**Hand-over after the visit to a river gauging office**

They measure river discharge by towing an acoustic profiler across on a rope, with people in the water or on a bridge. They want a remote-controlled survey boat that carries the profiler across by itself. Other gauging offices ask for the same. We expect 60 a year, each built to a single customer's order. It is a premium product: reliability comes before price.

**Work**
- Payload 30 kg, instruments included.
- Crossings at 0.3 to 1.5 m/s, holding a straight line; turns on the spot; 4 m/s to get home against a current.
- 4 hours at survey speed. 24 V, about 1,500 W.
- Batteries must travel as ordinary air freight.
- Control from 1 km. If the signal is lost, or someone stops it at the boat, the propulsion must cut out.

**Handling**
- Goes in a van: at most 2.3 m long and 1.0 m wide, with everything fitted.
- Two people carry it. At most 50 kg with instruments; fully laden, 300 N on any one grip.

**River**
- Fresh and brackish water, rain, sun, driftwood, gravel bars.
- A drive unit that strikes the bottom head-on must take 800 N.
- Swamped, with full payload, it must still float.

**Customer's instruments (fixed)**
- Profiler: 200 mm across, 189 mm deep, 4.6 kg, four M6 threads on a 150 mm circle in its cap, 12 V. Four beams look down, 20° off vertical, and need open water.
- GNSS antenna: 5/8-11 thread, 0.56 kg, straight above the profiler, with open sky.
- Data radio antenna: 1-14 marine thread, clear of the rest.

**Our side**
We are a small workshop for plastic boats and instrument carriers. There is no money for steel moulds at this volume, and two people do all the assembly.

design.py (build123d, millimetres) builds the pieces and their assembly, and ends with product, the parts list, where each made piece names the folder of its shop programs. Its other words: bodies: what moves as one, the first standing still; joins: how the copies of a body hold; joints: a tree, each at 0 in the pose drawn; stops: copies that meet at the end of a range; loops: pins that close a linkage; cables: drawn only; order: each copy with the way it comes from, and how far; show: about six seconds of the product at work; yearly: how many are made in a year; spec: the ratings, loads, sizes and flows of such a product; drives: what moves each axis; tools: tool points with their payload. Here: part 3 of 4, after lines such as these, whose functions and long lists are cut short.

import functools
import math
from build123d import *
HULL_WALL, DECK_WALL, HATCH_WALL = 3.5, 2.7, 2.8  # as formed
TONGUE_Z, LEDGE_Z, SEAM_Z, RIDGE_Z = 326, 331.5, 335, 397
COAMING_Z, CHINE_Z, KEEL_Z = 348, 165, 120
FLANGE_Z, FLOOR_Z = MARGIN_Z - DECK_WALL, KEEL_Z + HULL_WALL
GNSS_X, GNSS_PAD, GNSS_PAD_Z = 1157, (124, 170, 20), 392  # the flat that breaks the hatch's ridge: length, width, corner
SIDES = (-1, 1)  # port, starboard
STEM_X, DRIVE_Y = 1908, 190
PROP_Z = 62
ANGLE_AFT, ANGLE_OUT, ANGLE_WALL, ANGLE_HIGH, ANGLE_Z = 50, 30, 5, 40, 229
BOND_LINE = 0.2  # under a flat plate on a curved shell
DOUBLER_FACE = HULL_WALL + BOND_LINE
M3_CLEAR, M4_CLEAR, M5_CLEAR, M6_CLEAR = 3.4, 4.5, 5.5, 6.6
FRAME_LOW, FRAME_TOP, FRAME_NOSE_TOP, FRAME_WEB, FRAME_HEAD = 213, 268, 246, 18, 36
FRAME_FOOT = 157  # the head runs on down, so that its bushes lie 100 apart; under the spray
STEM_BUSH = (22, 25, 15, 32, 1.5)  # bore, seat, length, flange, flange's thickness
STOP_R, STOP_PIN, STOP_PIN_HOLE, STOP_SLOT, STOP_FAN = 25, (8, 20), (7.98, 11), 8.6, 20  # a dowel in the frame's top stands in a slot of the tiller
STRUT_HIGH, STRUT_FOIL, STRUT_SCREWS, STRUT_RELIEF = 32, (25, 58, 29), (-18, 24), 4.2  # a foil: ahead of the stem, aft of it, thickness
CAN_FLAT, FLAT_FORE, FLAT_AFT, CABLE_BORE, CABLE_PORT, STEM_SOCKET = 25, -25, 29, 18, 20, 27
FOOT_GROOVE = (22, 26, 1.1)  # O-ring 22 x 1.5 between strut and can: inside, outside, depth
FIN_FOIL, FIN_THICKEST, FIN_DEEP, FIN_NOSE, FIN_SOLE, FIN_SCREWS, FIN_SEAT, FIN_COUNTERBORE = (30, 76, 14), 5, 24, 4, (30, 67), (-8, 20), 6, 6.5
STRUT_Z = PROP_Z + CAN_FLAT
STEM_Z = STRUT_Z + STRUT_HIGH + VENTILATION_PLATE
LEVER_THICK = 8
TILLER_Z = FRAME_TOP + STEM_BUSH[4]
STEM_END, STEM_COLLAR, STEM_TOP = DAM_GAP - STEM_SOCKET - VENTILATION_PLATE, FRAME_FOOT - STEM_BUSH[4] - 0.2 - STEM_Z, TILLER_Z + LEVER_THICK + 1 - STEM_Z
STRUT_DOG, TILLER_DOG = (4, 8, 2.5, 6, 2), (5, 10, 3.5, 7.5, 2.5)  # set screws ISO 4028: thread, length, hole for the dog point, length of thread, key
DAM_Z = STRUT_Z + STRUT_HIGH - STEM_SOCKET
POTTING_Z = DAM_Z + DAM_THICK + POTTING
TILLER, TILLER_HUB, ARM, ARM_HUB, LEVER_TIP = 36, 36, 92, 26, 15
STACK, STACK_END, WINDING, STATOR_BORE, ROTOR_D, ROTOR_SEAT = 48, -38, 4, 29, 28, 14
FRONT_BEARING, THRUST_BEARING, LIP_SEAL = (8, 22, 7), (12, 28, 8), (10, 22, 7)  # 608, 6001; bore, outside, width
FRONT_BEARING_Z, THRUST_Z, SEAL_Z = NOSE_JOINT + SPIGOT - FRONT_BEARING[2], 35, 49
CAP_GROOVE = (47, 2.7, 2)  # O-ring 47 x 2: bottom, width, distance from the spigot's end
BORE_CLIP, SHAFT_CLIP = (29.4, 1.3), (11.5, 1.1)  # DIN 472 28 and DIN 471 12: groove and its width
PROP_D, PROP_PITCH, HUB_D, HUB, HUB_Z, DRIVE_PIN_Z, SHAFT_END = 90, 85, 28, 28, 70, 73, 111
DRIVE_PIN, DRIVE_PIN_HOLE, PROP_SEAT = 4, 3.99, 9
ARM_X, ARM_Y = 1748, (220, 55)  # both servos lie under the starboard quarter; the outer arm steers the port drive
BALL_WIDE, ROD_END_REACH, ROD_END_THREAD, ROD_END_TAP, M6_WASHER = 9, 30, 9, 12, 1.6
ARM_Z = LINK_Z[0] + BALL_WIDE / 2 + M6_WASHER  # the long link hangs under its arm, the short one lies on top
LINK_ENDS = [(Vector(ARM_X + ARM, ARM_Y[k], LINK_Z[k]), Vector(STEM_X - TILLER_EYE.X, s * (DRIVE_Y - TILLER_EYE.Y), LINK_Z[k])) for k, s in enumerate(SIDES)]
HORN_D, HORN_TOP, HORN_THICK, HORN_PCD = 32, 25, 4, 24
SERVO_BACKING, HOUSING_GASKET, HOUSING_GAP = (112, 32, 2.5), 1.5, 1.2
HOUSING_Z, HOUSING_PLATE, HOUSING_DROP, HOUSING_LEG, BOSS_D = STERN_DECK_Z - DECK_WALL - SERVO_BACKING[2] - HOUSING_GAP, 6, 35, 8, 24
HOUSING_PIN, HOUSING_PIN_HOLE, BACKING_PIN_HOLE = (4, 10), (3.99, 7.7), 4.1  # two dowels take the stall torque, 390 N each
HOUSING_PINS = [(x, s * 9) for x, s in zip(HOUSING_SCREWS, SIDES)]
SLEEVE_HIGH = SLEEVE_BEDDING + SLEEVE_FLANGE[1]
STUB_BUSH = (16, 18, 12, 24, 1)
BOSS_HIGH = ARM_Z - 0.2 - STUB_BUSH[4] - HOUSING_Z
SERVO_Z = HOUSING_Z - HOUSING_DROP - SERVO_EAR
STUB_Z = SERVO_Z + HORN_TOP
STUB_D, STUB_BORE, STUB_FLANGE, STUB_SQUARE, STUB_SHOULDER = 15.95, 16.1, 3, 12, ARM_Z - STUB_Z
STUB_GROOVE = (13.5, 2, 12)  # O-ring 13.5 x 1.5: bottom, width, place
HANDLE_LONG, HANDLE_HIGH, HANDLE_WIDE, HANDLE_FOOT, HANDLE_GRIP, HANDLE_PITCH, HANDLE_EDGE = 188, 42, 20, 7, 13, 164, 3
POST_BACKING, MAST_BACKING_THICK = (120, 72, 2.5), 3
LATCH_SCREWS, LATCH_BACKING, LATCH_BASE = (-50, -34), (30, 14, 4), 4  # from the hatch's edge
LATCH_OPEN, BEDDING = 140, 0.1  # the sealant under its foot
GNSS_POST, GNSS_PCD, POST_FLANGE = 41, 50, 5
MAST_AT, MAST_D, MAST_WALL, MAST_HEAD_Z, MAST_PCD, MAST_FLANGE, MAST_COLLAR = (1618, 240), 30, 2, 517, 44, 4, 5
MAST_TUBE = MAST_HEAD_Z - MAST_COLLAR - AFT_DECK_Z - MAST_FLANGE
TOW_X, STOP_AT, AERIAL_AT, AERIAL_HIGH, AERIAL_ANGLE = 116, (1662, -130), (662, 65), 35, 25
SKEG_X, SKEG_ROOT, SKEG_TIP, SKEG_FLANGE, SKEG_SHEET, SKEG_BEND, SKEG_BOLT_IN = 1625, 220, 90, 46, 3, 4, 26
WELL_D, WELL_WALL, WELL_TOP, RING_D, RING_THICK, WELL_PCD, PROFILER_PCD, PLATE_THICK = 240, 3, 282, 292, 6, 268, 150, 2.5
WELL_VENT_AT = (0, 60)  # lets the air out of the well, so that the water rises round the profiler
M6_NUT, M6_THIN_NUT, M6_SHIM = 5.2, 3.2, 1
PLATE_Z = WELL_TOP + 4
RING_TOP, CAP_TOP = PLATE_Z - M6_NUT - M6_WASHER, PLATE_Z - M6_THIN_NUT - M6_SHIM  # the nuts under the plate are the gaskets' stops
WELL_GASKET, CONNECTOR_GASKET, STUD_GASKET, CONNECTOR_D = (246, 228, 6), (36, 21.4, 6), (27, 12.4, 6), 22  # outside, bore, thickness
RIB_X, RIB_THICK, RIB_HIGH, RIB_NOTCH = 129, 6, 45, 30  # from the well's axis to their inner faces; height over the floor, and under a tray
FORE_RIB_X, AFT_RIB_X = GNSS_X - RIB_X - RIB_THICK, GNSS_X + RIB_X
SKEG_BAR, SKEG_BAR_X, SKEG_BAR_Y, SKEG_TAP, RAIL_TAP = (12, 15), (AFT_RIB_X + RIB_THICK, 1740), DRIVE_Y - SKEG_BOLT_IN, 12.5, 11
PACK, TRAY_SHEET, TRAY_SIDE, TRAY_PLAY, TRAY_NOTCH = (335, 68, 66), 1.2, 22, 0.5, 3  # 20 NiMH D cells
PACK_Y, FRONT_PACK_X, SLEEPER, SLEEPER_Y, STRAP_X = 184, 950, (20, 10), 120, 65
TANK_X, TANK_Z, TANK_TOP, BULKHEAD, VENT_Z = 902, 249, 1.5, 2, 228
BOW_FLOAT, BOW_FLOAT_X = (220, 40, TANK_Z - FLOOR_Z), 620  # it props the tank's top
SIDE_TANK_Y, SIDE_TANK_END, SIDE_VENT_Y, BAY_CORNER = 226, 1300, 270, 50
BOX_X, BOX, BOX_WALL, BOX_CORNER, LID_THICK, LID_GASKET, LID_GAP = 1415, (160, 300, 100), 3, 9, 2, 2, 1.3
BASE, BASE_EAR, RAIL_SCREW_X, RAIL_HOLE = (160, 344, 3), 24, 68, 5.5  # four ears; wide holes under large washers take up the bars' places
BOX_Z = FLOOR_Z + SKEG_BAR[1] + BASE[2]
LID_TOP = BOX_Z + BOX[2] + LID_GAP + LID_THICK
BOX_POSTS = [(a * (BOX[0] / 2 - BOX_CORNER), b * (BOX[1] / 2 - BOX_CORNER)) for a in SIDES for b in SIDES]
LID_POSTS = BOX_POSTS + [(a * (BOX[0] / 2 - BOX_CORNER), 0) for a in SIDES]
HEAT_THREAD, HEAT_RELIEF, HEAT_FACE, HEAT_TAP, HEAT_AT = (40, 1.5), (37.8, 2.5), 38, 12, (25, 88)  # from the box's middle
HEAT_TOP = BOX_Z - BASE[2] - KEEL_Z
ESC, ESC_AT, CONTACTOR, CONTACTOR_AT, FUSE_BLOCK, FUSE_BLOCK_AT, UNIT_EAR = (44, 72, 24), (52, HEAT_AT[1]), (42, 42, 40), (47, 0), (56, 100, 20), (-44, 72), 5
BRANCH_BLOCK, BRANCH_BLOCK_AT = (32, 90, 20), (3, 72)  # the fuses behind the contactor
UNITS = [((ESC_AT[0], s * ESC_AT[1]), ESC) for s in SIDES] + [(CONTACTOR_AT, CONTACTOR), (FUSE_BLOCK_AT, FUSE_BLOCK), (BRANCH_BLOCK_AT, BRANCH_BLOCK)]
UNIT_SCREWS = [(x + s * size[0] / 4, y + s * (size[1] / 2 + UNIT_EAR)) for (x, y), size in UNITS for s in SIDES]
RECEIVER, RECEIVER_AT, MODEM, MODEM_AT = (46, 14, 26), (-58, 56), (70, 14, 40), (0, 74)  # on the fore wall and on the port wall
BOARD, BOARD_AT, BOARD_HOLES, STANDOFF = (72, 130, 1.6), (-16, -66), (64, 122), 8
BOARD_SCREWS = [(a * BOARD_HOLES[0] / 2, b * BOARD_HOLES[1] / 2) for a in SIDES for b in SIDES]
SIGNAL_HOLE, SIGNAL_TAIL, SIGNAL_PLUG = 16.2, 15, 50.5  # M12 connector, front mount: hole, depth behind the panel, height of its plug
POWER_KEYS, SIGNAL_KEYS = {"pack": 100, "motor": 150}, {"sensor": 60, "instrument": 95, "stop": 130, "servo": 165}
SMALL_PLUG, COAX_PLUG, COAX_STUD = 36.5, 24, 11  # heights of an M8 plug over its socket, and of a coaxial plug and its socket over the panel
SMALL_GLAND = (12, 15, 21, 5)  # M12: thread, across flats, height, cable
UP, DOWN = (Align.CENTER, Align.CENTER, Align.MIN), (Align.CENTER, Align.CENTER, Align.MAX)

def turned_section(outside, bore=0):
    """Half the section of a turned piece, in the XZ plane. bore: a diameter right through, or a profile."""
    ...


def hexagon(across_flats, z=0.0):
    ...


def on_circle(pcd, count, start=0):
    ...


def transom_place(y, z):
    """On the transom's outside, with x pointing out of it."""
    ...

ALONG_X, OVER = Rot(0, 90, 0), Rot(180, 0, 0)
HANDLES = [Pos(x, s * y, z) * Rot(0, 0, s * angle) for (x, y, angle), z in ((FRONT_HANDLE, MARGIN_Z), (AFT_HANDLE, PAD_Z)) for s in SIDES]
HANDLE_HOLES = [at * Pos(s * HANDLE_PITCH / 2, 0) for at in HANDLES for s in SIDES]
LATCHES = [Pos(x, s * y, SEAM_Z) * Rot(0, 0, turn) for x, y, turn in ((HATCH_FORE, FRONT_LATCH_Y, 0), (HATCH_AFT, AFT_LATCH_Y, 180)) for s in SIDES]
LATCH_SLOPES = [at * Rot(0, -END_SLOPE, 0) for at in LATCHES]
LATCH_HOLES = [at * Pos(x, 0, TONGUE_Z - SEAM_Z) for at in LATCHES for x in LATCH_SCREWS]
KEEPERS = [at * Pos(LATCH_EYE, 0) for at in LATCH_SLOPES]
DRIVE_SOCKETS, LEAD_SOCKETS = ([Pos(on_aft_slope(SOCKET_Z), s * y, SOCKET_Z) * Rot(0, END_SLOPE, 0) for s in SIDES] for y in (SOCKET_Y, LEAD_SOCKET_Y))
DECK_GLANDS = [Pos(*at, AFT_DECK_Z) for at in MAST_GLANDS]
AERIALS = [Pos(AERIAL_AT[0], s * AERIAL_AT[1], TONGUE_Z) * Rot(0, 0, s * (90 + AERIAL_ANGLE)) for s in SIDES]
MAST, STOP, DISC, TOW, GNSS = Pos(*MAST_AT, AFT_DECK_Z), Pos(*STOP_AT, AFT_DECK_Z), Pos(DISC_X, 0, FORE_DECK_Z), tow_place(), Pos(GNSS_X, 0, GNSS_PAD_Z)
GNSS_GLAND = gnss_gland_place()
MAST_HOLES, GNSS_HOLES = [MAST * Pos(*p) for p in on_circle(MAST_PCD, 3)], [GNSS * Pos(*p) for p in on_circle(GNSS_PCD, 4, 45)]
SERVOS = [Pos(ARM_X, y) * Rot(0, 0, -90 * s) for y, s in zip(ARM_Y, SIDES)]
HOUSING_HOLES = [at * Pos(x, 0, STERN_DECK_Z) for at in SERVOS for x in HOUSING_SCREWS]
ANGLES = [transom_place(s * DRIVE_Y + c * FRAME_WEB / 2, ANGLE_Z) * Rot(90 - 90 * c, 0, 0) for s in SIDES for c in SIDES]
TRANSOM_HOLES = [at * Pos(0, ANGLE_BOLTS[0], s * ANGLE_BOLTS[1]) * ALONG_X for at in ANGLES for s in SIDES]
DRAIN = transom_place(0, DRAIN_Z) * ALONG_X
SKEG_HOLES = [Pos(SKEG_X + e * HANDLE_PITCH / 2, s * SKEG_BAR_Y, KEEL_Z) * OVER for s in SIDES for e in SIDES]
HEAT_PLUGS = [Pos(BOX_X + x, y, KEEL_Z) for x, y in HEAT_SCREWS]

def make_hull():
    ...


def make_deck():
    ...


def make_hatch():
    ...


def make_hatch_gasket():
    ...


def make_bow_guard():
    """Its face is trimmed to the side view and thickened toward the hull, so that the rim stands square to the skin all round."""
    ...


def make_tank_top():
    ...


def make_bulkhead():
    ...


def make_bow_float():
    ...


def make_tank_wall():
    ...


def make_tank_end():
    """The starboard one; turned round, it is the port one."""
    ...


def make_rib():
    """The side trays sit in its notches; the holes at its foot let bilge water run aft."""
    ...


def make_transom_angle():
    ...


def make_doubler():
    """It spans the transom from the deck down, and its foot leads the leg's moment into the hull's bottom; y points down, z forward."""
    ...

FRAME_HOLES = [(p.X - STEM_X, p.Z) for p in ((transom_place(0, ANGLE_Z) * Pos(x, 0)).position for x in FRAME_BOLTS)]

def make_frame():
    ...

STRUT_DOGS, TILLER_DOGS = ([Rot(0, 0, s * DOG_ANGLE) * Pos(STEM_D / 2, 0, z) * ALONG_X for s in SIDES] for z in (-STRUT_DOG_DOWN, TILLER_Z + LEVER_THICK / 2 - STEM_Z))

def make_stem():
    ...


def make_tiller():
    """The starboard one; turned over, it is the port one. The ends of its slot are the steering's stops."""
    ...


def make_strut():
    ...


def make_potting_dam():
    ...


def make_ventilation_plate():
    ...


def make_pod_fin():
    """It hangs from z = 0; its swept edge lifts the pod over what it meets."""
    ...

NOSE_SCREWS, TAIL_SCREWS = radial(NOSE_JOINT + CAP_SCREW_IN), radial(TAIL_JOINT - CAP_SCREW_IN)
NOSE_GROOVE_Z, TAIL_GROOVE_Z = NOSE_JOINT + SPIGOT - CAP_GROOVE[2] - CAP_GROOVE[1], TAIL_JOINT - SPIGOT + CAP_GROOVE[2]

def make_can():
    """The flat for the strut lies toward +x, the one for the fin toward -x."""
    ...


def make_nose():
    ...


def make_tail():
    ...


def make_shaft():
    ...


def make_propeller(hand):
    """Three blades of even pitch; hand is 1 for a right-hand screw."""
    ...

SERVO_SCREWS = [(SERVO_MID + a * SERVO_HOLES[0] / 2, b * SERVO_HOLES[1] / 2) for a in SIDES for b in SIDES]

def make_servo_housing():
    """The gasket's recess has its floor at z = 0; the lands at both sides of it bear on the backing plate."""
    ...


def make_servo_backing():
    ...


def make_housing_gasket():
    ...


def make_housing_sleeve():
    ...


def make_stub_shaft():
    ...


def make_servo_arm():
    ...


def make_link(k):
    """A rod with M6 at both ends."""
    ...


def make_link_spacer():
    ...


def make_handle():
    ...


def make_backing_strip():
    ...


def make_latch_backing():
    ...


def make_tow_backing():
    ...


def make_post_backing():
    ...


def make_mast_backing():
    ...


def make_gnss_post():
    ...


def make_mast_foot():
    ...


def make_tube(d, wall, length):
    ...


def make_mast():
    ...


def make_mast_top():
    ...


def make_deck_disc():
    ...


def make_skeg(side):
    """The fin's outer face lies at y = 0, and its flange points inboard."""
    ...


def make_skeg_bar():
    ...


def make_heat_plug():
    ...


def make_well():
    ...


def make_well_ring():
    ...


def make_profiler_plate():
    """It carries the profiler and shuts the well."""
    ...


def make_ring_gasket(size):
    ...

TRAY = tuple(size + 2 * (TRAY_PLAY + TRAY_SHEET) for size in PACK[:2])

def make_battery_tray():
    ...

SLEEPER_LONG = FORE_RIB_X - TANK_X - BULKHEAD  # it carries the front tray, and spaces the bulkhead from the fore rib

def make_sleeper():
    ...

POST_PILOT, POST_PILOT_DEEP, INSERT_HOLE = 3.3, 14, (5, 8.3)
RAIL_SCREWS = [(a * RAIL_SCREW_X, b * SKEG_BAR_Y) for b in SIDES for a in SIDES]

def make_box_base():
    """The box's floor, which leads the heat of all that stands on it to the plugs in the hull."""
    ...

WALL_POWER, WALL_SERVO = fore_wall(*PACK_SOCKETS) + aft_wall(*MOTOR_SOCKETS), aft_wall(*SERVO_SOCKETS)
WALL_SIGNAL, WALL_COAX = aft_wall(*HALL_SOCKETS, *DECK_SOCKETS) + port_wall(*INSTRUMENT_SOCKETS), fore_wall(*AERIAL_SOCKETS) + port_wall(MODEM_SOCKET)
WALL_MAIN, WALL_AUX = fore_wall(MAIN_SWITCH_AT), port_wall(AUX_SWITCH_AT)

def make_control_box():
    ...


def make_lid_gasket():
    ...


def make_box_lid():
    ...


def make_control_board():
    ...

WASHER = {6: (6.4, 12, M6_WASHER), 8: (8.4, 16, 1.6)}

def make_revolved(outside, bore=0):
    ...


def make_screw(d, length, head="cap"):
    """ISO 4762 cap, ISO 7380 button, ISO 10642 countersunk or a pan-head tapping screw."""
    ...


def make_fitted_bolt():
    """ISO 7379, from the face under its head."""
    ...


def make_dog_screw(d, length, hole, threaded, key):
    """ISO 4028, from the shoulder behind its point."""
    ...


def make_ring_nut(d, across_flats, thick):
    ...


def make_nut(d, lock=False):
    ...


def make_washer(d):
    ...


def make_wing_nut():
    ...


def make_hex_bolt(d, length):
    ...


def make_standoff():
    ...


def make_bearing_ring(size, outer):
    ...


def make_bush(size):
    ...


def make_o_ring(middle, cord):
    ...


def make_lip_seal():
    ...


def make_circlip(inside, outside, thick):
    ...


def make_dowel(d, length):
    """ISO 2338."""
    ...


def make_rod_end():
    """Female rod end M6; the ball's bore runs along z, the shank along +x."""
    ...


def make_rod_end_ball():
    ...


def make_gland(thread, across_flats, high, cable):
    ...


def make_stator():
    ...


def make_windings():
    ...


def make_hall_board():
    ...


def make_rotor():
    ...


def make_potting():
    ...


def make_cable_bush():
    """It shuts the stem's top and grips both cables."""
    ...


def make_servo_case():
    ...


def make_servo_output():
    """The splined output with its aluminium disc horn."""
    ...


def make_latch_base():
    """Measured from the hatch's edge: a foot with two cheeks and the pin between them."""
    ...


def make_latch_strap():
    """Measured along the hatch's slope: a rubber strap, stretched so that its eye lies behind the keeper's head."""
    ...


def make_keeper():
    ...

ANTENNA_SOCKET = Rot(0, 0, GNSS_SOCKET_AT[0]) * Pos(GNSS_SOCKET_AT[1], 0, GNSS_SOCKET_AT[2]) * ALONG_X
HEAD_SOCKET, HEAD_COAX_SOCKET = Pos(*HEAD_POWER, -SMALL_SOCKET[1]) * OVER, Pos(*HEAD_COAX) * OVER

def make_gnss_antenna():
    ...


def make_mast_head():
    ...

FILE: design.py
def make_aerial():
    """A whip on a swivel elbow and its bulkhead socket."""
    with BuildPart() as aerial:
        revolve(turned_section([(6.35, -10), (6.35, 0), (11, 0), (11, 3), (8, 3), (8, 12), (11, 13), (11, AERIAL_HIGH - 6), (8, AERIAL_HIGH - 2)]), Axis.Z)
        with Locations((0, 0, AERIAL_HIGH)):
            Cylinder(5, 9, rotation=(90, 0, 0))
            Cone(4.4, 3, 108, rotation=(0, 90, 0), align=UP)
    return aerial.part


def make_tow_ring():
    """A ring that lies flat ahead of its saddle."""
    with BuildPart() as ring:
        with Locations((-35, 0, 4.2)):
            Torus(20, 3.5)
        with BuildSketch():
            with Locations((-5, 0)):
                SlotOverall(30, 16)
            Circle(M5_CLEAR / 2, mode=Mode.SUBTRACT)
        extrude(amount=3)
        with Locations((-15, 0, 5.2)):
            Cylinder(5, 12, rotation=(90, 0, 0))
    return ring.part


def make_stop_button():
    return make_revolved([(10, -24), (10, -12), (12, -12), (12, 0), (19, 0), (19, 3), (13, 3), (13, 8), (0, 11, 10)])


def make_vent():
    with BuildPart() as vent:
        revolve(turned_section([(12, -9), (12, 4), (16, 4), (16, 7), (14, 8)]), Axis.Z)
        extrude(hexagon(17), amount=4, dir=(0, 0, 1))
    return vent.part


def make_drain_plug():
    with BuildPart() as plug:
        revolve(turned_section([(20, -12), (20, 0), (30, 0), (30, 3), (18, 4), (18, 7)]), Axis.Z)
        with Locations((0, 0, 7)):
            Box(16, 4, 8, align=UP)
    return plug.part


SOCKET_BACK, SOCKET_FRONT, SOCKET_MOUTH, SIGNAL_INSERT = 18, 16, (18, 10), 8.2


def keys(angle, d, z):
    """Places of a connector's two keys."""
    return [Rot(0, 0, a) * Pos(d / 2, 0, z) for a in (0, angle)]


def make_socket(kind):
    d, deep = SOCKET_MOUTH
    with BuildPart() as socket:
        revolve(turned_section([(20, -SOCKET_BACK), (20, -11), (24, -11), (24, 0), (33, 0), (33, 3), (24, 3), (24, SOCKET_FRONT)], [(0, SOCKET_FRONT - deep), (d, SOCKET_FRONT - deep), (d, SOCKET_FRONT)]), Axis.Z)
        with Locations(keys(POWER_KEYS[kind], d, SOCKET_FRONT)):
            Box(4, 2.4, deep, align=DOWN)
    return socket.part


def make_plug(length, kind):
    d, deep = SOCKET_MOUTH
    with BuildPart() as plug:
        revolve(turned_section([(31, 4), (31, 24), (26, 26), (26, length - 24), (22, length - 22), (22, length - 8), (14, length), (0, length)], [(24, 4), (24, SOCKET_FRONT), (0, SOCKET_FRONT)]), Axis.Z)
        with Locations((0, 0, SOCKET_FRONT)):
            Cylinder(d / 2 - 0.2, deep - 0.5, align=DOWN)
        with Locations(keys(POWER_KEYS[kind], d, SOCKET_FRONT)):
            Box(4.4, 2.8, deep, align=DOWN, mode=Mode.SUBTRACT)
    return plug.part


DRIVE_PLUG, PACK_PLUG = 86, 56


def make_plug_sleeve():
    return make_revolved([(28, 32), (30, 34), (30, 56), (28, 58)], 26)


def make_signal_socket(kind):
    with BuildPart() as socket:
        revolve(turned_section([(16, -SIGNAL_TAIL), (16, 0), (20, 0), (20, 4)], [(0, 3), (SIGNAL_INSERT, 3), (SIGNAL_INSERT, -5), (12, -5), (12, 4)]), Axis.Z)
        with Locations(keys(SIGNAL_KEYS[kind], SIGNAL_INSERT, 3)):
            Box(2.2, 1.4, 8, align=DOWN, mode=Mode.SUBTRACT)
    return socket.part


def make_signal_plug(kind):
    """As it sits in its socket."""
    bore = SIGNAL_INSERT + 0.3
    with BuildPart() as plug:
        revolve(turned_section([(12, -4.5), (12, 4), (20, 4), (20, 9.5), (19, 9.5), (19, SIGNAL_PLUG - 10), (17.4, SIGNAL_PLUG - 10), (17.4, SIGNAL_PLUG), (0, SIGNAL_PLUG)], [(bore, -4.5), (bore, 3.3), (0, 3.3)]), Axis.Z)
        with Locations(keys(SIGNAL_KEYS[kind], SIGNAL_INSERT, 3.3)):
            Box(1.8, 1, 7.5, align=DOWN)
    return plug.part


def make_small_plug():
    """M8, as it sits in its socket."""
    return make_revolved([(8, -6.5), (8, 0), (10, 0), (10, 4.5), (12.5, 4.5), (12.5, SMALL_PLUG - 8), (10, SMALL_PLUG - 8), (10, SMALL_PLUG)])


def make_coax_plug():
    return make_revolved([(9, 4), (9, 13), (7, 14), (7, COAX_PLUG)], [(6.35, 4), (6.35, COAX_STUD), (0, COAX_STUD)])


def make_pack():
    with BuildPart() as pack:
        Box(*PACK, align=UP)
        fillet(pack.edges(), 4)
    return pack.part


def make_strap():
    """Drawn tight round tray and pack."""
    high = TRAY_SHEET + PACK[2]
    with BuildPart() as strap:
        with BuildSketch(Plane.YZ):
            for thick, mode in ((1.5, Mode.ADD), (0, Mode.SUBTRACT)):
                with BuildSketch(mode=Mode.PRIVATE) as loop:
                    half = [(TRAY[1] / 2 + thick, -thick), (TRAY[1] / 2 + thick, TRAY_SIDE), (PACK[1] / 2 + thick, 2 * TRAY_SIDE), (PACK[1] / 2 + thick, high + thick)]
                    Polygon(*half, *[(-y, z) for y, z in half[::-1]], align=None)
                    fillet(loop.vertices().group_by(Axis.Y)[0], 2 * TRAY_SHEET + thick)
                    fillet(loop.vertices().group_by(Axis.Y)[-1], 4 + thick)
                add(loop.sketch, mode=mode)
        extrude(amount=19, both=True)
    return strap.part


def make_profiler():
    """Measured down from its cap: the housing, and a head with four faces at 20 degrees."""
    with BuildPart() as profiler:
        revolve(turned_section([(40, -186), (200, -157), (200, -128), (168, -122), (168, -36), (200, -32), (200, -24)]), Axis.Z)
        with Locations([Rot(0, 0, 90 * k) * Pos(60, 0, -172.5) * Rot(0, -20, 0) for k in range(4)]):
            Cylinder(33, 10)
    return profiler.part


def make_profiler_cap():
    with BuildPart() as cap:
        revolve(turned_section([(200, -24), (200, -12), (196, -10)]), Axis.Z)
        with BuildSketch(Plane.XY.offset(-10)):
            for turn in (45, 135):
                SlotCenterToCenter(PROFILER_PCD + 10, 28, rotation=turn)
        extrude(amount=10)
        Cylinder(CONNECTOR_D / 2, 22, align=UP)  # its wet-mate connector
        with Locations(on_circle(PROFILER_PCD, 4, 45)):
            Cylinder(3, 16, align=DOWN, mode=Mode.SUBTRACT)
    return cap.part


STUD = 5  # height of the terminals on the units in the box
PHASES = {"red": (-12, 10), "yellow": (-12, 20), "blue": (-12, 30)}
ESC_TERMINALS = {"plus": (10, -28), "minus": (-12, -28), "halls": (-6, -14), "signal": (-16, -4), **PHASES}  # of the starboard one; y points outboard
CONTACTOR_TERMINALS = {"in": (-4, -11), "out": (10, 8), "coil": (-14, 10)}
FUSE_TERMINALS = {"plus 1": (-14, -14), "minus 1": (-2, -14), "plus 2": (22, 44), "minus 2": (22, 32), "plus 3": (6, 44), "minus 3": (6, 32),
                  "plus": (22, 16), "port minus": (22, -44), "starboard minus": (22, -2), "supply minus": (-2, -32), "servo supply minus": (10, -36)}
BRANCH_TERMINALS = {"in": (6, 2), "port": (-8, -34), "starboard": (8, -34), "servo supply": (-8, 34)}


def make_unit(size, terminals, side=1, fins=0):
    """A potted module with a mounting ear at each end and its terminals on top."""
    with BuildPart() as unit:
        with BuildSketch():
            RectangleRounded(*size[:2], 3)
        extrude(amount=size[2])
        with BuildSketch():
            with Locations([(s * size[0] / 4, s * (size[1] / 2 + UNIT_EAR)) for s in SIDES]):
                RectangleRounded(10, 2 * UNIT_EAR, 2)
                Circle(M3_CLEAR / 2, mode=Mode.SUBTRACT)
            with Locations([(s * size[0] / 4, s * (size[1] / 2 + 1)) for s in SIDES]):
                Rectangle(10, 4)
        extrude(amount=3)
        with Locations([(s * size[0] / 2, 0, 6 + 4 * k) for s in SIDES for k in range(fins)] or [(0, 0, -9)]):
            Box(5, size[1] + 2, 2, mode=Mode.SUBTRACT)
        with Locations([(x, side * y, size[2]) for x, y in terminals.values()]):
            Cylinder(4, STUD, align=UP)
    return unit.part


def make_module(size):
    with BuildPart() as module:
        Box(*size)
        fillet(module.edges().filter_by(Axis.Y), 3)
    return module.part


SWITCH_DEEP, SWITCH_STUDS, SWITCH_STUD = 40, {"in": 11, "out": -11}, 7  # the main switch's body, and the two studs on its back


def make_main_switch():
    with BuildPart() as switch:
        revolve(turned_section([(42, -SWITCH_DEEP), (42, -BOX_WALL), (24, -BOX_WALL), (24, 12), (12, 12), (12, 18)]), Axis.Z)
        with Locations((0, 0, 16)):
            Box(6, 22, 14, align=UP)
        with Locations([(0, y, -SWITCH_DEEP) for y in SWITCH_STUDS.values()]):
            Cylinder(4, SWITCH_STUD, align=DOWN)
    return switch.part


HOLDER, HOLDER_AT, HOLDER_LUG = (14, 26, 12), 25, (15, 8.4, 1.5)  # its body, so far from the stud; its ring: outside, bore, thickness


def make_supply_fuse():
    """A blade fuse's holder, whose ring lies on a stud of the main switch."""
    outside, bore, thick = HOLDER_LUG
    with BuildPart() as holder:
        with BuildSketch():
            Circle(outside / 2)
            Rectangle(bore, HOLDER_AT, align=(Align.CENTER, Align.MIN))
            Circle(bore / 2, mode=Mode.SUBTRACT)
        extrude(amount=thick)
        with BuildSketch():
            with Locations((0, HOLDER_AT)):
                RectangleRounded(*HOLDER[:2], 2)
        extrude(amount=HOLDER[2])
    return holder.part


def make_aux_switch():
    return make_revolved([(18, -24), (18, -BOX_WALL), (12, -BOX_WALL), (12, 8), (7, 10), (5, 22), (0, 24, 2.6)])


def make_coax_bulkhead():
    return make_revolved([(6.35, -12), (6.35, 0), (10, 0), (10, 3), (6.35, 3), (6.35, COAX_STUD)])


# ---------------------------------------------------------------- places of the copies; where there are two sides, port comes first
def each(places, *more):
    """Every place, moved on by each of the others in turn."""
    return [at * step for at in places for step in more]


def lifted(places, by):
    return each(places, Pos(0, 0, by))


def under(places, wall):
    """On the far side of a wall, facing away from it."""
    return each(places, Pos(0, 0, -wall) * OVER)


def link_place(k):
    """At the ball on the arm, with x along the link."""
    start, end = LINK_ENDS[k]
    return Location(Plane(start, x_dir=end - start, z_dir=(0, 0, 1)))


STEMS = [Pos(STEM_X, s * DRIVE_Y) for s in SIDES]
PODS = each(STEMS, Location(Plane((0, 0, PROP_Z), x_dir=(0, 0, 1), z_dir=(1, 0, 0))))
LINKS = [link_place(k) for k in (0, 1)]
ROD_ENDS = [at * step for at, (a, b) in zip(LINKS, LINK_ENDS) for step in (Pos(), Pos((b - a).length, 0) * Rot(0, 0, 180))]
ARM_TIPS, TILLER_TIPS = [Pos(ARM_X + ARM, y, ARM_Z) for y in ARM_Y], [Pos(eye.X, eye.Y, TILLER_Z + LEVER_THICK) for _, eye in LINK_ENDS]
BALL_TOPS = [ARM_TIPS[0] * OVER * Pos(0, 0, M6_WASHER + BALL_WIDE), *(Pos(end) * Pos(0, 0, BALL_WIDE / 2) for end in (LINK_ENDS[1][0], LINK_ENDS[0][1], LINK_ENDS[1][1]))]  # on the arms, then on the tillers
FRAME_BOLT_PLACES = each(STEMS, *(Pos(x, -FRAME_WEB / 2 - ANGLE_WALL, z) * Rot(90, 0, 0) for x, z in FRAME_HOLES))
FRAME_NUT_PLACES = under(FRAME_BOLT_PLACES, FRAME_WEB + 2 * ANGLE_WALL)
TRAYS = [Pos(GNSS_X, s * PACK_Y, FLOOR_Z + RIB_NOTCH) for s in SIDES] + [Pos(FRONT_PACK_X, 0, FLOOR_Z + SLEEPER[1]) * Rot(0, 0, 90)]
WELL, BOX_AT, LID = Pos(GNSS_X, 0), Pos(BOX_X, 0, BOX_Z), Pos(BOX_X, 0, LID_TOP)
WELL_BOLTS, PROFILER_STUDS = (each([WELL], *(Pos(*p) for p in on_circle(pcd, 4, 45))) for pcd in (WELL_PCD, PROFILER_PCD))
BOARD_PLACE = BOX_AT * Pos(*BOARD_AT, STANDOFF)
BOX_POWER, BOX_SERVO, BOX_SIGNAL, BOX_COAX, BOX_MAIN, BOX_AUX = (each([BOX_AT], *wall) for wall in (WALL_POWER, WALL_SERVO, WALL_SIGNAL, WALL_COAX, WALL_MAIN, WALL_AUX))
VENTS = [Pos(x + BULKHEAD, y, VENT_Z) * ALONG_X for x, y in ((TANK_X, 0), (SIDE_TANK_END, -SIDE_VENT_Y), (SIDE_TANK_END, SIDE_VENT_Y))]
WELL_VENT = WELL * Pos(*WELL_VENT_AT, PLATE_Z + PLATE_THICK)
ANTENNA, HEAD = GNSS * Pos(0, 0, GNSS_POST), Pos(*MAST_AT, MAST_HEAD_Z)
SUPPLY_FUSE = BOX_MAIN[0] * Pos(0, SWITCH_STUDS["out"], -SWITCH_DEEP) * OVER
RAIL_PLACES = each([BOX_AT], *(Pos(*p) for p in RAIL_SCREWS))

PLACES = {
    "Tank top": [Pos(0, 0, TANK_Z)], "Bulkhead": [Location(Plane.YZ.offset(TANK_X))], "Tank vent": VENTS, "Well vent": [WELL_VENT], "Vent nut": under(VENTS, BULKHEAD) + under([WELL_VENT], PLATE_THICK),
    "Bow float": [Pos(BOW_FLOAT_X, 0, FLOOR_Z)], "Tank wall": [Location(Plane.XZ.offset(y)) for y in (SIDE_TANK_Y, -SIDE_TANK_Y - BULKHEAD)],
    "Tank end": [Pos(SIDE_TANK_END + BULKHEAD, 0) * Rot(0, 0, 180) * Location(Plane.YZ), Location(Plane.YZ.offset(SIDE_TANK_END))], "Rib": [Location(Plane.YZ.offset(x)) for x in (FORE_RIB_X, AFT_RIB_X)],
    "Heat plug": HEAT_PLUGS, "Heat plug nut": lifted(HEAT_PLUGS, HULL_WALL), "Heat screw": lifted(HEAT_PLUGS, HEAT_TOP + BASE[2]),
    "Bow guard": [Pos()], "Hatch gasket": [Pos(0, 0, LEDGE_Z)], "Drain plug": [DRAIN], "Drain nut": under([DRAIN], HULL_WALL),
    "Port skeg": [Pos(SKEG_X, -DRIVE_Y, KEEL_Z)], "Starboard skeg": [Pos(SKEG_X, DRIVE_Y, KEEL_Z)], "Skeg screw": lifted(SKEG_HOLES, SKEG_SHEET),
    "Backing strip": under(HANDLES, DECK_WALL), "Skeg bar": [Pos(0, s * SKEG_BAR_Y, FLOOR_Z) for s in SIDES],
    "Handle": HANDLES, "Handle washer": lifted(HANDLE_HOLES, HANDLE_FOOT), "Handle screw": lifted(HANDLE_HOLES, HANDLE_FOOT + M6_WASHER),
    "Latch base": LATCHES, "Latch strap": LATCH_SLOPES, "Latch screw": lifted(LATCH_HOLES, BEDDING + LATCH_BASE), "Latch keeper": KEEPERS, "Keeper washer": under(KEEPERS, HATCH_WALL), "Keeper nut": under(KEEPERS, HATCH_WALL + 1),
    "Latch backing": under(each(LATCHES, Pos(sum(LATCH_SCREWS) / 2, 0, TONGUE_Z - SEAM_Z)), DECK_WALL),
    "GNSS post": [GNSS], "GNSS antenna": [ANTENNA], "Post screw": lifted(GNSS_HOLES, POST_FLANGE), "Post backing": under([GNSS], HATCH_WALL), "Post nut": under(GNSS_HOLES, HATCH_WALL + POST_BACKING[2]),
    "Small plug": [ANTENNA * ANTENNA_SOCKET, HEAD * HEAD_SOCKET], "Coax plug": BOX_COAX + [HEAD * HEAD_COAX_SOCKET],
    "Mast foot": [MAST], "Mast": lifted([MAST], MAST_FLANGE), "Mast top": lifted([MAST], MAST_FLANGE + MAST_TUBE), "Mast head": [HEAD],
    "Mast screw": lifted(MAST_HOLES, MAST_FLANGE), "Mast backing": lifted([MAST], -DECK_WALL - MAST_BACKING_THICK), "Mast nut": under(MAST_HOLES, DECK_WALL + MAST_BACKING_THICK),
    "Deck disc": [DISC], "Tow ring": [TOW], "Tow screw": lifted([TOW], 3), "Tow backing": under([TOW], DECK_WALL + BOND_LINE),
    "Aerial": AERIALS, "Aerial nut": under(AERIALS, DECK_WALL) + under(BOX_COAX, BOX_WALL), "Stop button": [STOP],
    "Socket": DRIVE_SOCKETS + BOX_POWER[3:], "Pack socket": BOX_POWER[:3], "Socket nut": under(DRIVE_SOCKETS, DECK_WALL) + under(BOX_POWER, BOX_WALL),
    "Drive plug": DRIVE_SOCKETS, "Drive plug sleeve": DRIVE_SOCKETS, "Pack plug": BOX_POWER[:3], "Motor plug": BOX_POWER[3:], "Servo socket": BOX_SERVO, "Servo plug": BOX_SERVO,
    "Stop socket": BOX_SIGNAL[2:3], "Stop plug": BOX_SIGNAL[2:3], "Instrument socket": BOX_SIGNAL[3:], "Instrument plug": BOX_SIGNAL[3:],
    "Signal socket": LEAD_SOCKETS + BOX_SIGNAL[:2], "Signal plug": LEAD_SOCKETS + BOX_SIGNAL[:2], "Signal nut": under(LEAD_SOCKETS, DECK_WALL) + under(BOX_SIGNAL + BOX_SERVO, BOX_WALL),
    "Small gland": DECK_GLANDS + [GNSS_GLAND], "Small gland nut": under(DECK_GLANDS, DECK_WALL) + under([GNSS_GLAND], HATCH_WALL), "Stop nut": under([STOP], DECK_WALL),
    # outdrives
    "Doubler": [transom_place(s * DRIVE_Y, ANGLE_Z) * Pos(-DOUBLER_FACE, 0) * Location(Plane((0, 0, 0), x_dir=(0, 1, 0), z_dir=(-1, 0, 0))) for s in SIDES],
    "Transom angle": ANGLES, "Transom screw": lifted(TRANSOM_HOLES, ANGLE_WALL), "Frame": STEMS, "Frame bolt": lifted(FRAME_BOLT_PLACES, WASHER[8][2]),
    "Shoulder washer": FRAME_BOLT_PLACES + FRAME_NUT_PLACES, "Frame washer": lifted(FRAME_NUT_PLACES, WASHER[8][2]), "Frame nut": lifted(FRAME_NUT_PLACES, WASHER[8][2] + WASHER[6][2]),
    "Stem bush": each(STEMS, Pos(0, 0, FRAME_TOP), Pos(0, 0, FRAME_FOOT) * OVER), "Stop pin": each(STEMS, Pos(-STOP_R, 0, FRAME_TOP - STOP_PIN_HOLE[1])), "Stem": lifted(STEMS, STEM_Z), "Strut": lifted(STEMS, STRUT_Z),
    "Strut O-ring": lifted(STEMS, STRUT_Z + FOOT_GROOVE[2] / 2), "Ventilation plate": lifted(STEMS, STRUT_Z + STRUT_HIGH), "Strut screw": each(STEMS, *(Pos(x, 0, STEM_Z) for x in STRUT_SCREWS)),
    "Pod fin": lifted(STEMS, PROP_Z - CAN_FLAT), "Fin screw": each(STEMS, *(Pos(x, 0, PROP_Z - CAN_FLAT - FIN_SEAT) * OVER for x in FIN_SCREWS)),
    "Potting dam": lifted(STEMS, DAM_Z), "Potting": lifted(STEMS, POTTING_Z), "Cable bush": lifted(STEMS, STEM_Z + STEM_TOP),
    "Tiller": [STEMS[0] * Pos(0, 0, TILLER_Z + LEVER_THICK) * Rot(0, 180, 0), STEMS[1] * Pos(0, 0, TILLER_Z) * Rot(0, 0, 180)],
    "Set screw": each(lifted(STEMS, STEM_Z), *STRUT_DOGS), "Tiller set screw": each(lifted(STEMS, STEM_Z), *TILLER_DOGS),
    "Pod can": PODS, "Pod nose": PODS, "Pod tail": PODS, "Pod screw": each(PODS, *NOSE_SCREWS, *TAIL_SCREWS),
    "Pod O-ring": each(PODS, *(Pos(0, 0, z + CAP_GROOVE[1] / 2) for z in (NOSE_GROOVE_Z, TAIL_GROOVE_Z))),
    **{name: lifted(PODS, STACK_END) for name in ("Stator", "Windings", "Hall board", "Rotor")},
    **{name: lifted(PODS, FRONT_BEARING_Z) for name in ("Front bearing inner ring", "Front bearing outer ring")},
    **{name: lifted(PODS, THRUST_Z) for name in ("Thrust bearing inner ring", "Thrust bearing outer ring")},
    "Bore clip": lifted(PODS, THRUST_Z - 1.2), "Shaft clip": lifted(PODS, THRUST_Z + THRUST_BEARING[2]), "Lip seal": each(PODS, *(Pos(0, 0, SEAL_Z + k * LIP_SEAL[2]) for k in (0, 1))),
    "Propeller shaft": PODS, "Drive pin": each(PODS, Pos(-10, 0, DRIVE_PIN_Z) * ALONG_X), "Port propeller": lifted(PODS[:1], HUB_Z), "Starboard propeller": lifted(PODS[1:], HUB_Z),
    "Propeller washer": lifted(PODS, HUB_Z + HUB), "Propeller nut": lifted(PODS, HUB_Z + HUB + WASHER[8][2]),
    # steering
    "Servo backing": lifted(SERVOS, HOUSING_Z + HOUSING_GAP), "Housing gasket": lifted(SERVOS, HOUSING_Z),
    "Housing pin": each(SERVOS, *(Pos(x, y, HOUSING_Z + HOUSING_GAP - HOUSING_PIN_HOLE[1]) for x, y in HOUSING_PINS)), "Housing sleeve": HOUSING_HOLES,
    "Servo housing": lifted(SERVOS, HOUSING_Z), "Housing screw": lifted(HOUSING_HOLES, SLEEVE_HIGH), "Servo case": lifted(SERVOS, SERVO_Z), "Servo output": lifted(SERVOS, SERVO_Z),
    "Servo screw": each(SERVOS, *(Pos(x, y, SERVO_Z) * OVER for x, y in SERVO_SCREWS)), "Stub shaft": lifted(SERVOS, STUB_Z), "Stub bush": lifted(SERVOS, HOUSING_Z + BOSS_HIGH),
    "Stub O-ring": lifted(SERVOS, STUB_Z + STUB_GROOVE[2] + STUB_GROOVE[1] / 2), "Horn screw": each(SERVOS, *(Pos(x, y, STUB_Z + STUB_FLANGE) for x, y in on_circle(HORN_PCD, 4, 45))),
    "Servo arm": [Pos(ARM_X, y, ARM_Z) for y in ARM_Y], "Arm washer": lifted(SERVOS, ARM_Z + LEVER_THICK), "Arm screw": lifted(SERVOS, ARM_Z + LEVER_THICK + 1),
    "Rod end": ROD_ENDS, "Rod end ball": ROD_ENDS, "Link nut": each(ROD_ENDS, Pos(ROD_END_REACH, 0) * ALONG_X),
    "Long link": [LINKS[0] * Pos(ROD_END_REACH - ROD_END_THREAD, 0) * ALONG_X], "Short link": [LINKS[1] * Pos(ROD_END_REACH - ROD_END_THREAD, 0) * ALONG_X],
    "Ball washer": [ARM_TIPS[0] * OVER, ARM_TIPS[1] * Pos(0, 0, LEVER_THICK), TILLER_TIPS[0]], "Link spacer": TILLER_TIPS[1:],
    "Pin washer": BALL_TOPS, "Arm pin": lifted(BALL_TOPS[:2], M6_WASHER), "Arm pin nut": [ARM_TIPS[0] * Pos(0, 0, LEVER_THICK), ARM_TIPS[1] * OVER],
    "Short tiller pin": lifted(BALL_TOPS[2:3], M6_WASHER), "Long tiller pin": lifted(BALL_TOPS[3:], M6_WASHER),
    # profiler and batteries
    "Well": lifted([WELL], KEEL_Z), "Well ring": [WELL * Pos(0, 0, z) for z in (FLOOR_Z, RING_TOP - RING_THICK)], "Well bolt": each(WELL_BOLTS, Pos(0, 0, RING_TOP - RING_THICK - M6_WASHER) * OVER),
    "Plate washer": lifted(WELL_BOLTS, RING_TOP) + lifted(WELL_BOLTS, RING_TOP - RING_THICK - M6_WASHER), "Well gasket": lifted([WELL], WELL_TOP), "Connector gasket": lifted([WELL], CAP_TOP),
    "Stud gasket": lifted(PROFILER_STUDS, CAP_TOP), "Stud shim": lifted(PROFILER_STUDS, CAP_TOP), "Stud nut": lifted(PROFILER_STUDS, CAP_TOP + M6_SHIM), "Spring washer": lifted(WELL_BOLTS + PROFILER_STUDS, PLATE_Z + PLATE_THICK),
    "Plate nut": lifted(WELL_BOLTS, RING_TOP + M6_WASHER), "Wing nut": lifted(WELL_BOLTS + PROFILER_STUDS, PLATE_Z + PLATE_THICK + M6_WASHER), "Profiler stud": lifted(PROFILER_STUDS, CAP_TOP + 18),
    "Profiler plate": lifted([WELL], PLATE_Z), "Profiler": lifted([WELL], CAP_TOP), "Profiler cap": lifted([WELL], CAP_TOP),
    "Battery tray": TRAYS, "Sleeper": [Pos(FORE_RIB_X - SLEEPER_LONG / 2, s * SLEEPER_Y, FLOOR_Z) for s in SIDES], "Battery pack": lifted(TRAYS, TRAY_SHEET), "Battery strap": each(TRAYS, *(Pos(s * STRAP_X, 0) for s in SIDES)),
    # control box
    "Box base": lifted([BOX_AT], -BASE[2]), "Control box": [BOX_AT], "Lid gasket": lifted([BOX_AT], BOX[2]), "Box lid": lifted([LID], -LID_THICK),
    "Rail washer": RAIL_PLACES, "Rail screw": lifted(RAIL_PLACES, 1), "Base screw": under(each([BOX_AT], *(Pos(*p) for p in BOX_POSTS)), BASE[2]),
    "Lid insert": each([BOX_AT], *(Pos(x, y, BOX[2] + LID_GAP) for x, y in LID_POSTS)), "Lid screw": each([LID], *(Pos(*p) for p in LID_POSTS)),
    "Port controller": [BOX_AT * Pos(*UNITS[0][0])], "Starboard controller": [BOX_AT * Pos(*UNITS[1][0])], "Contactor": [BOX_AT * Pos(*CONTACTOR_AT)], "Fuse block": [BOX_AT * Pos(*FUSE_BLOCK_AT)],
    "Branch block": [BOX_AT * Pos(*BRANCH_BLOCK_AT)], "Supply fuse": [SUPPLY_FUSE], "Switch stud nut": lifted([SUPPLY_FUSE], HOLDER_LUG[2]) + [BOX_MAIN[0] * Pos(0, SWITCH_STUDS["in"], -SWITCH_DEEP) * OVER],
    "Unit screw": each([BOX_AT], *(Pos(x, y, 3) for x, y in UNIT_SCREWS)), "Control board": [BOARD_PLACE],
    "Board standoff": each([BOARD_PLACE], *(Pos(x, y, -STANDOFF) for x, y in BOARD_SCREWS)), "Board screw": each([BOARD_PLACE], *(Pos(x, y, BOARD[2]) for x, y in BOARD_SCREWS)),
    "Receiver": [BOX_AT * Pos(BOX_WALL + (RECEIVER[1] - BOX[0]) / 2, *RECEIVER_AT) * Rot(0, 0, -90)], "Data modem": [BOX_AT * Pos(MODEM_AT[0], BOX_WALL + (MODEM[1] - BOX[1]) / 2, MODEM_AT[1])],
    "Main switch": BOX_MAIN, "Main switch nut": BOX_MAIN, "Aux switch": BOX_AUX, "Aux switch nut": BOX_AUX, "Coax bulkhead": BOX_COAX,
}


def copies(name, piece):
    return [at * piece for at in PLACES[name]]


if __name__ == "__main__":
    assembly = Compound(children=[
        make_hull(),  # Hull-1
        make_deck(),  # Deck-1
        make_hatch(),  # Hatch-1
        *copies("Tank top", make_tank_top()),  # Tank top
        *copies("Bulkhead", make_bulkhead()),  # Bulkhead
        *copies("Tank vent", make_vent()),  # Tank vent
        *copies("Well vent", make_vent()),  # Well vent
        *copies("Vent nut", make_ring_nut(12, 17, 5)),  # Vent nut
        *copies("Bow float", make_bow_float()),  # Bow float
        *copies("Tank wall", make_tank_wall()),  # Tank wall

        *copies("Tank end", make_tank_end()),  # Tank end
        *copies("Rib", make_rib()),  # Rib
        *copies("Heat plug", make_heat_plug()),  # Heat plug
        *copies("Heat plug nut", make_ring_nut(HEAT_THREAD[0], 50, 7)),  # Heat plug nut
        *copies("Heat screw", make_screw(5, 12)),  # Heat screw
        *copies("Bow guard", make_bow_guard()),  # Bow guard
        *copies("Hatch gasket", make_hatch_gasket()),  # Hatch gasket
        *copies("Drain plug", make_drain_plug()),  # Drain plug
        *copies("Drain nut", make_ring_nut(20, 26, 6)),  # Drain nut
        *copies("Port skeg", make_skeg(-1)),  # Port skeg
        *copies("Starboard skeg", make_skeg(1)),  # Starboard skeg
        *copies("Skeg screw", make_screw(5, 16, "button")),  # Skeg screw
        *copies("Skeg bar", make_skeg_bar()),  # Skeg bar
        *copies("Backing strip", make_backing_strip()),  # Backing strip
        *copies("Handle", make_handle()),  # Handle
        *copies("Handle washer", make_washer(6)),  # Handle washer
        *copies("Handle screw", make_screw(6, 18, "button")),  # Handle screw
        *copies("Latch base", make_latch_base()),  # Latch base
        *copies("Latch strap", make_latch_strap()),  # Latch strap
        *copies("Latch screw", make_screw(4, 12, "button")),  # Latch screw
        *copies("Latch keeper", make_keeper()),  # Latch keeper
        *copies("Keeper washer", make_revolved([(12, 0), (12, 1)], 4.3)),  # Keeper washer
        *copies("Keeper nut", make_nut(4, lock=True)),  # Keeper nut
        *copies("Latch backing", make_latch_backing()),  # Latch backing
        *copies("GNSS post", make_gnss_post()),  # GNSS post
        *copies("GNSS antenna", make_gnss_antenna()),  # GNSS antenna
        *copies("Post screw", make_screw(4, 16, "button")),  # Post screw
        *copies("Post backing", make_post_backing()),  # Post backing
        *copies("Small plug", make_small_plug()),  # Small plug
        *copies("Coax plug", make_coax_plug()),  # Coax plug
        *copies("Post nut", make_nut(4, lock=True)),  # Post nut
        *copies("Mast foot", make_mast_foot()),  # Mast foot
        *copies("Mast", make_mast()),  # Mast
        *copies("Mast top", make_mast_top()),  # Mast top
        *copies("Mast head", make_mast_head()),  # Mast head
        *copies("Mast screw", make_screw(4, 16, "button")),  # Mast screw
        *copies("Mast backing", make_mast_backing()),  # Mast backing
        *copies("Mast nut", make_nut(4, lock=True)),  # Mast nut
        *copies("Deck disc", make_deck_disc()),  # Deck disc
        *copies("Tow ring", make_tow_ring()),  # Tow ring
        *copies("Tow screw", make_screw(5, 12, "button")),  # Tow screw
        *copies("Tow backing", make_tow_backing()),  # Tow backing
        *copies("Aerial", make_aerial()),  # Aerial
        *copies("Aerial nut", make_ring_nut(6.35, 10, 2.5)),  # Aerial nut
        *copies("Stop button", make_stop_button()),  # Stop button
        *copies("Stop nut", make_ring_nut(12, 15, 3)),  # Stop nut
        *copies("Socket", make_socket("motor")),  # Socket
        *copies("Pack socket", make_socket("pack")),  # Pack socket
        *copies("Socket nut", make_ring_nut(24, 29, 5)),  # Socket nut
        *copies("Drive plug", make_plug(DRIVE_PLUG, "motor")),  # Drive plug
        *copies("Drive plug sleeve", make_plug_sleeve()),  # Drive plug sleeve
        *copies("Pack plug", make_plug(PACK_PLUG, "pack")),  # Pack plug
        *copies("Motor plug", make_plug(PACK_PLUG, "motor")),  # Motor plug
        *copies("Servo socket", make_signal_socket("servo")),  # Servo socket
        *copies("Servo plug", make_signal_plug("servo")),  # Servo plug
        *copies("Stop socket", make_signal_socket("stop")),  # Stop socket
        *copies("Stop plug", make_signal_plug("stop")),  # Stop plug
        *copies("Instrument socket", make_signal_socket("instrument")),  # Instrument socket
        *copies("Instrument plug", make_signal_plug("instrument")),  # Instrument plug
        *copies("Signal socket", make_signal_socket("sensor")),  # Signal socket
        *copies("Signal nut", make_ring_nut(16, 19, 3)),  # Signal nut
        *copies("Signal plug", make_signal_plug("sensor")),  # Signal plug
        *copies("Small gland", make_gland(*SMALL_GLAND)),  # Small gland
        *copies("Small gland nut", make_ring_nut(12, 17, 5)),  # Small gland nut
        *copies("Doubler", make_doubler()),  # Doubler
        *copies("Transom angle", make_transom_angle()),  # Transom angle
        *copies("Transom screw", make_screw(6, 16)),  # Transom screw
        *copies("Frame", make_frame()),  # Frame
        *copies("Frame bolt", make_fitted_bolt()),  # Frame bolt
        *copies("Shoulder washer", make_washer(8)),  # Shoulder washer
        *copies("Frame washer", make_washer(6)),  # Frame washer
        *copies("Frame nut", make_nut(6, lock=True)),  # Frame nut
        *copies("Stem bush", make_bush(STEM_BUSH)),  # Stem bush
        *copies("Stop pin", make_dowel(*STOP_PIN)),  # Stop pin
        *copies("Stem", make_stem()),  # Stem
        *copies("Strut", make_strut()),  # Strut
        *copies("Strut O-ring", make_o_ring(FOOT_GROOVE[0] + 1.5, 1.5)),  # Strut O-ring
        *copies("Ventilation plate", make_ventilation_plate()),  # Ventilation plate
        *copies("Strut screw", make_screw(4, 40)),  # Strut screw
        *copies("Pod fin", make_pod_fin()),  # Pod fin
        *copies("Fin screw", make_screw(3, 12)),  # Fin screw
        *copies("Potting dam", make_potting_dam()),  # Potting dam
        *copies("Potting", make_potting()),  # Potting
        *copies("Cable bush", make_cable_bush()),  # Cable bush
        *copies("Tiller", make_tiller()),  # Tiller
        *copies("Set screw", make_dog_screw(*STRUT_DOG)),  # Set screw
        *copies("Tiller set screw", make_dog_screw(*TILLER_DOG)),  # Tiller set screw
        *copies("Pod can", make_can()),  # Pod can
        *copies("Pod nose", make_nose()),  # Pod nose
        *copies("Pod tail", make_tail()),  # Pod tail
        *copies("Pod screw", make_screw(3, 8, "sunk")),  # Pod screw
        *copies("Pod O-ring", make_o_ring(CAP_GROOVE[0] + 2, 2)),  # Pod O-ring
        *copies("Stator", make_stator()),  # Stator
        *copies("Windings", make_windings()),  # Windings
        *copies("Hall board", make_hall_board()),  # Hall board
        *copies("Rotor", make_rotor()),  # Rotor
        *copies("Front bearing inner ring", make_bearing_ring(FRONT_BEARING, outer=False)),  # Front bearing inner ring
        *copies("Front bearing outer ring", make_bearing_ring(FRONT_BEARING, outer=True)),  # Front bearing outer ring
        *copies("Thrust bearing inner ring", make_bearing_ring(THRUST_BEARING, outer=False)),  # Thrust bearing inner ring
        *copies("Thrust bearing outer ring", make_bearing_ring(THRUST_BEARING, outer=True)),  # Thrust bearing outer ring
        *copies("Bore clip", make_circlip(23.6, BORE_CLIP[0], 1.2)),  # Bore clip
        *copies("Shaft clip", make_circlip(SHAFT_CLIP[0], 15.4, 1)),  # Shaft clip
        *copies("Lip seal", make_lip_seal()),  # Lip seal
        *copies("Propeller shaft", make_shaft()),  # Propeller shaft
        *copies("Drive pin", make_dowel(DRIVE_PIN, 20)),  # Drive pin
        *copies("Port propeller", make_propeller(-1)),  # Port propeller
        *copies("Starboard propeller", make_propeller(1)),  # Starboard propeller
        *copies("Propeller washer", make_washer(8)),  # Propeller washer
        *copies("Propeller nut", make_nut(8, lock=True)),  # Propeller nut
        *copies("Servo housing", make_servo_housing()),  # Servo housing
        *copies("Servo backing", make_servo_backing()),  # Servo backing
        *copies("Housing gasket", make_housing_gasket()),  # Housing gasket
        *copies("Housing pin", make_dowel(*HOUSING_PIN)),  # Housing pin
        *copies("Housing sleeve", make_housing_sleeve()),  # Housing sleeve
        *copies("Housing screw", make_screw(4, 16, "button")),  # Housing screw
        *copies("Servo case", make_servo_case()),  # Servo case
        *copies("Servo output", make_servo_output()),  # Servo output
        *copies("Servo screw", make_screw(4, 12)),  # Servo screw
        *copies("Stub shaft", make_stub_shaft()),  # Stub shaft
        *copies("Stub bush", make_bush(STUB_BUSH)),  # Stub bush
        *copies("Stub O-ring", make_o_ring(STUB_GROOVE[0] + 1.5, 1.5)),  # Stub O-ring
        *copies("Horn screw", make_screw(3, 8)),  # Horn screw
        *copies("Servo arm", make_servo_arm()),  # Servo arm
        *copies("Arm washer", make_revolved([(15, 0), (15, 1)], 5.3)),  # Arm washer
        *copies("Arm screw", make_screw(5, 12, "button")),  # Arm screw
        *copies("Rod end", make_rod_end()),  # Rod end
        *copies("Rod end ball", make_rod_end_ball()),  # Rod end ball
        *copies("Link nut", make_ring_nut(6, 10, M6_THIN_NUT)),  # Link nut
        *copies("Long link", make_link(0)),  # Long link
        *copies("Short link", make_link(1)),  # Short link
        *copies("Ball washer", make_washer(6)),  # Ball washer
        *copies("Pin washer", make_washer(6)),  # Pin washer
        *copies("Link spacer", make_link_spacer()),  # Link spacer
        *copies("Arm pin", make_screw(6, 30)),  # Arm pin
        *copies("Arm pin nut", make_nut(6, lock=True)),  # Arm pin nut
        *copies("Short tiller pin", make_screw(6, 20)),  # Short tiller pin
        *copies("Long tiller pin", make_screw(6, 40)),  # Long tiller pin
        *copies("Well", make_well()),  # Well
        *copies("Well ring", make_well_ring()),  # Well ring
        *copies("Well bolt", make_hex_bolt(6, 30)),  # Well bolt
        *copies("Plate nut", make_nut(6)),  # Plate nut
        *copies("Wing nut", make_wing_nut()),  # Wing nut
        *copies("Profiler stud", make_revolved([(6, -30), (6, 0)])),  # Profiler stud
        *copies("Stud shim", make_tube(12, 2.95, M6_SHIM)),  # Stud shim
        *copies("Stud nut", make_ring_nut(6, 10, M6_THIN_NUT)),  # Stud nut
        *copies("Well gasket", make_ring_gasket(WELL_GASKET)),  # Well gasket
        *copies("Connector gasket", make_ring_gasket(CONNECTOR_GASKET)),  # Connector gasket
        *copies("Stud gasket", make_ring_gasket(STUD_GASKET)),  # Stud gasket
        *copies("Spring washer", make_revolved([(11.8, 0), (11.8, M6_WASHER)], 6.1)),  # Spring washer
        *copies("Plate washer", make_washer(6)),  # Plate washer
        *copies("Profiler plate", make_profiler_plate()),  # Profiler plate
        *copies("Profiler", make_profiler()),  # Profiler
        *copies("Profiler cap", make_profiler_cap()),  # Profiler cap
        *copies("Battery tray", make_battery_tray()),  # Battery tray
        *copies("Sleeper", make_sleeper()),  # Sleeper
        *copies("Battery pack", make_pack()),  # Battery pack
        *copies("Battery strap", make_strap()),  # Battery strap
        *copies("Box base", make_box_base()),  # Box base
        *copies("Control box", make_control_box()),  # Control box
        *copies("Lid gasket", make_lid_gasket()),  # Lid gasket
        *copies("Box lid", make_box_lid()),  # Box lid
        *copies("Rail washer", make_revolved([(12, 0), (12, 1)], 4.3)),  # Rail washer
        *copies("Rail screw", make_screw(4, 12)),  # Rail screw
        *copies("Base screw", make_screw(4.2, 13, "pan")),  # Base screw
        *copies("Lid insert", make_revolved([(INSERT_HOLE[0], -6), (INSERT_HOLE[0], 0)], 4)),  # Lid insert
        *copies("Lid screw", make_screw(4, 8)),  # Lid screw
        *copies("Port controller", make_unit(ESC, ESC_TERMINALS, -1, fins=4)),  # Port controller
        *copies("Starboard controller", make_unit(ESC, ESC_TERMINALS, fins=4)),  # Starboard controller
        *copies("Contactor", make_unit(CONTACTOR, CONTACTOR_TERMINALS)),  # Contactor
        *copies("Fuse block", make_unit(FUSE_BLOCK, FUSE_TERMINALS)),  # Fuse block
        *copies("Branch block", make_unit(BRANCH_BLOCK, BRANCH_TERMINALS)),  # Branch block
        *copies("Supply fuse", make_supply_fuse()),  # Supply fuse
        *copies("Switch stud nut", make_ring_nut(8, 13, 4)),  # Switch stud nut
        *copies("Unit screw", make_screw(3, 6)),  # Unit screw
        *copies("Control board", make_control_board()),  # Control board
        *copies("Board standoff", make_standoff()),  # Board standoff
        *copies("Board screw", make_screw(3, 6)),  # Board screw
        *copies("Receiver", make_module(RECEIVER)),  # Receiver
        *copies("Data modem", make_module(MODEM)),  # Data modem
        *copies("Main switch", make_main_switch()),  # Main switch
        *copies("Main switch nut", make_ring_nut(24, 30, 5)),  # Main switch nut
        *copies("Aux switch", make_aux_switch()),  # Aux switch
        *copies("Aux switch nut", make_ring_nut(12, 15, 3)),  # Aux switch nut
        *copies("Coax bulkhead", make_coax_bulkhead()),  # Coax bulkhead
    ])


# ---------------------------------------------------------------- the product
def every(*names):
    return [f"{name}-{k + 1}" for name in names for k in range(len(PLACES.get(name, [0])))]


def of(k, *names):
    """The copies of these pieces that belong to side k."""
    return [copy for name in names for half in [len(PLACES[name]) // 2] for copy in every(name)[k * half:(k + 1) * half]]


def made(folder, material, finish, **more):
    return {"folder": folder, "material": material, "finish": finish, **more}


def unit(name, material, finish, grams, *threads, **more):
    return {"bought": name, "material": material, "finish": finish, "grams": grams, **({"threads": list(threads)} if threads else {}), **more}


def stainless(standard):
    return {"bought": standard, "material": "stainless steel 316", "finish": "stainless steel"}


def thread(male, d, pitch, z0, z1, x=0, y=0):
    return {"male": male, "d": d, "pitch": pitch, "from": [x, y, z0], "to": [x, y, z1]}


def thread_at(at, male, d, pitch, z0, z1):
    return {"male": male, "d": d, "pitch": pitch, "from": (at * Pos(0, 0, z0)).position, "to": (at * Pos(0, 0, z1)).position}


RED, BLACK, WHITE, PALE, GREY = "#e2143a plastic", "black plastic", "white plastic", "aluminium", "light grey plastic"
ALLOY, SHEET, A4, FACED_ABS = "aluminium 6061-T6", "aluminium 5052-H32", "stainless steel 316", "ABS with ASA face"
MOTOR = "frameless brushless motor 50 x 48, 24 V, 700 W, 1.4 N m at 4800 rpm, 32 A, Hall sensors and thermistor"
SERVO = "waterproof servo 66 x 30, 24 V (18 to 30), 4 A at stall, steel gears, 30 N m, 120 degrees a second, programmable end points, with disc horn"
LATCH, PLUG, PROFILER = "rubber draw latch 80 mm with keeper", "sealed power plug, 3 poles, motor keying, 60 A, IP68", "acoustic Doppler current profiler, 1200 kHz, four beams, 12 V 3 W"
ROD_END, MAIN_SWITCH = "female rod end M6, right-hand, bore 6, stainless", "rotary battery isolator switch, 48 V 150 A"
CONTROLLER = "brushless speed controller, reversible, regenerative, 24 V 60 A, stops braking at 30 V, Hall input, potted"
# Mast head, profiler and GNSS antenna share a coding, and have 12 V and its return on the same pins
CODINGS = {"Signal": "A-coded, 8 poles, 30 V 2 A", "Instrument": "B-coded, 5 poles, 60 V 4 A", "Stop": "D-coded, 4 poles, 250 V 4 A", "Servo": "T-coded, 4 poles, 63 V 12 A"}

PIECES = {
    "Hull": made("hull", FACED_ABS, "#c40f28 plastic"), "Deck": made("deck", FACED_ABS, RED), "Hatch": made("hatch", FACED_ABS, RED),
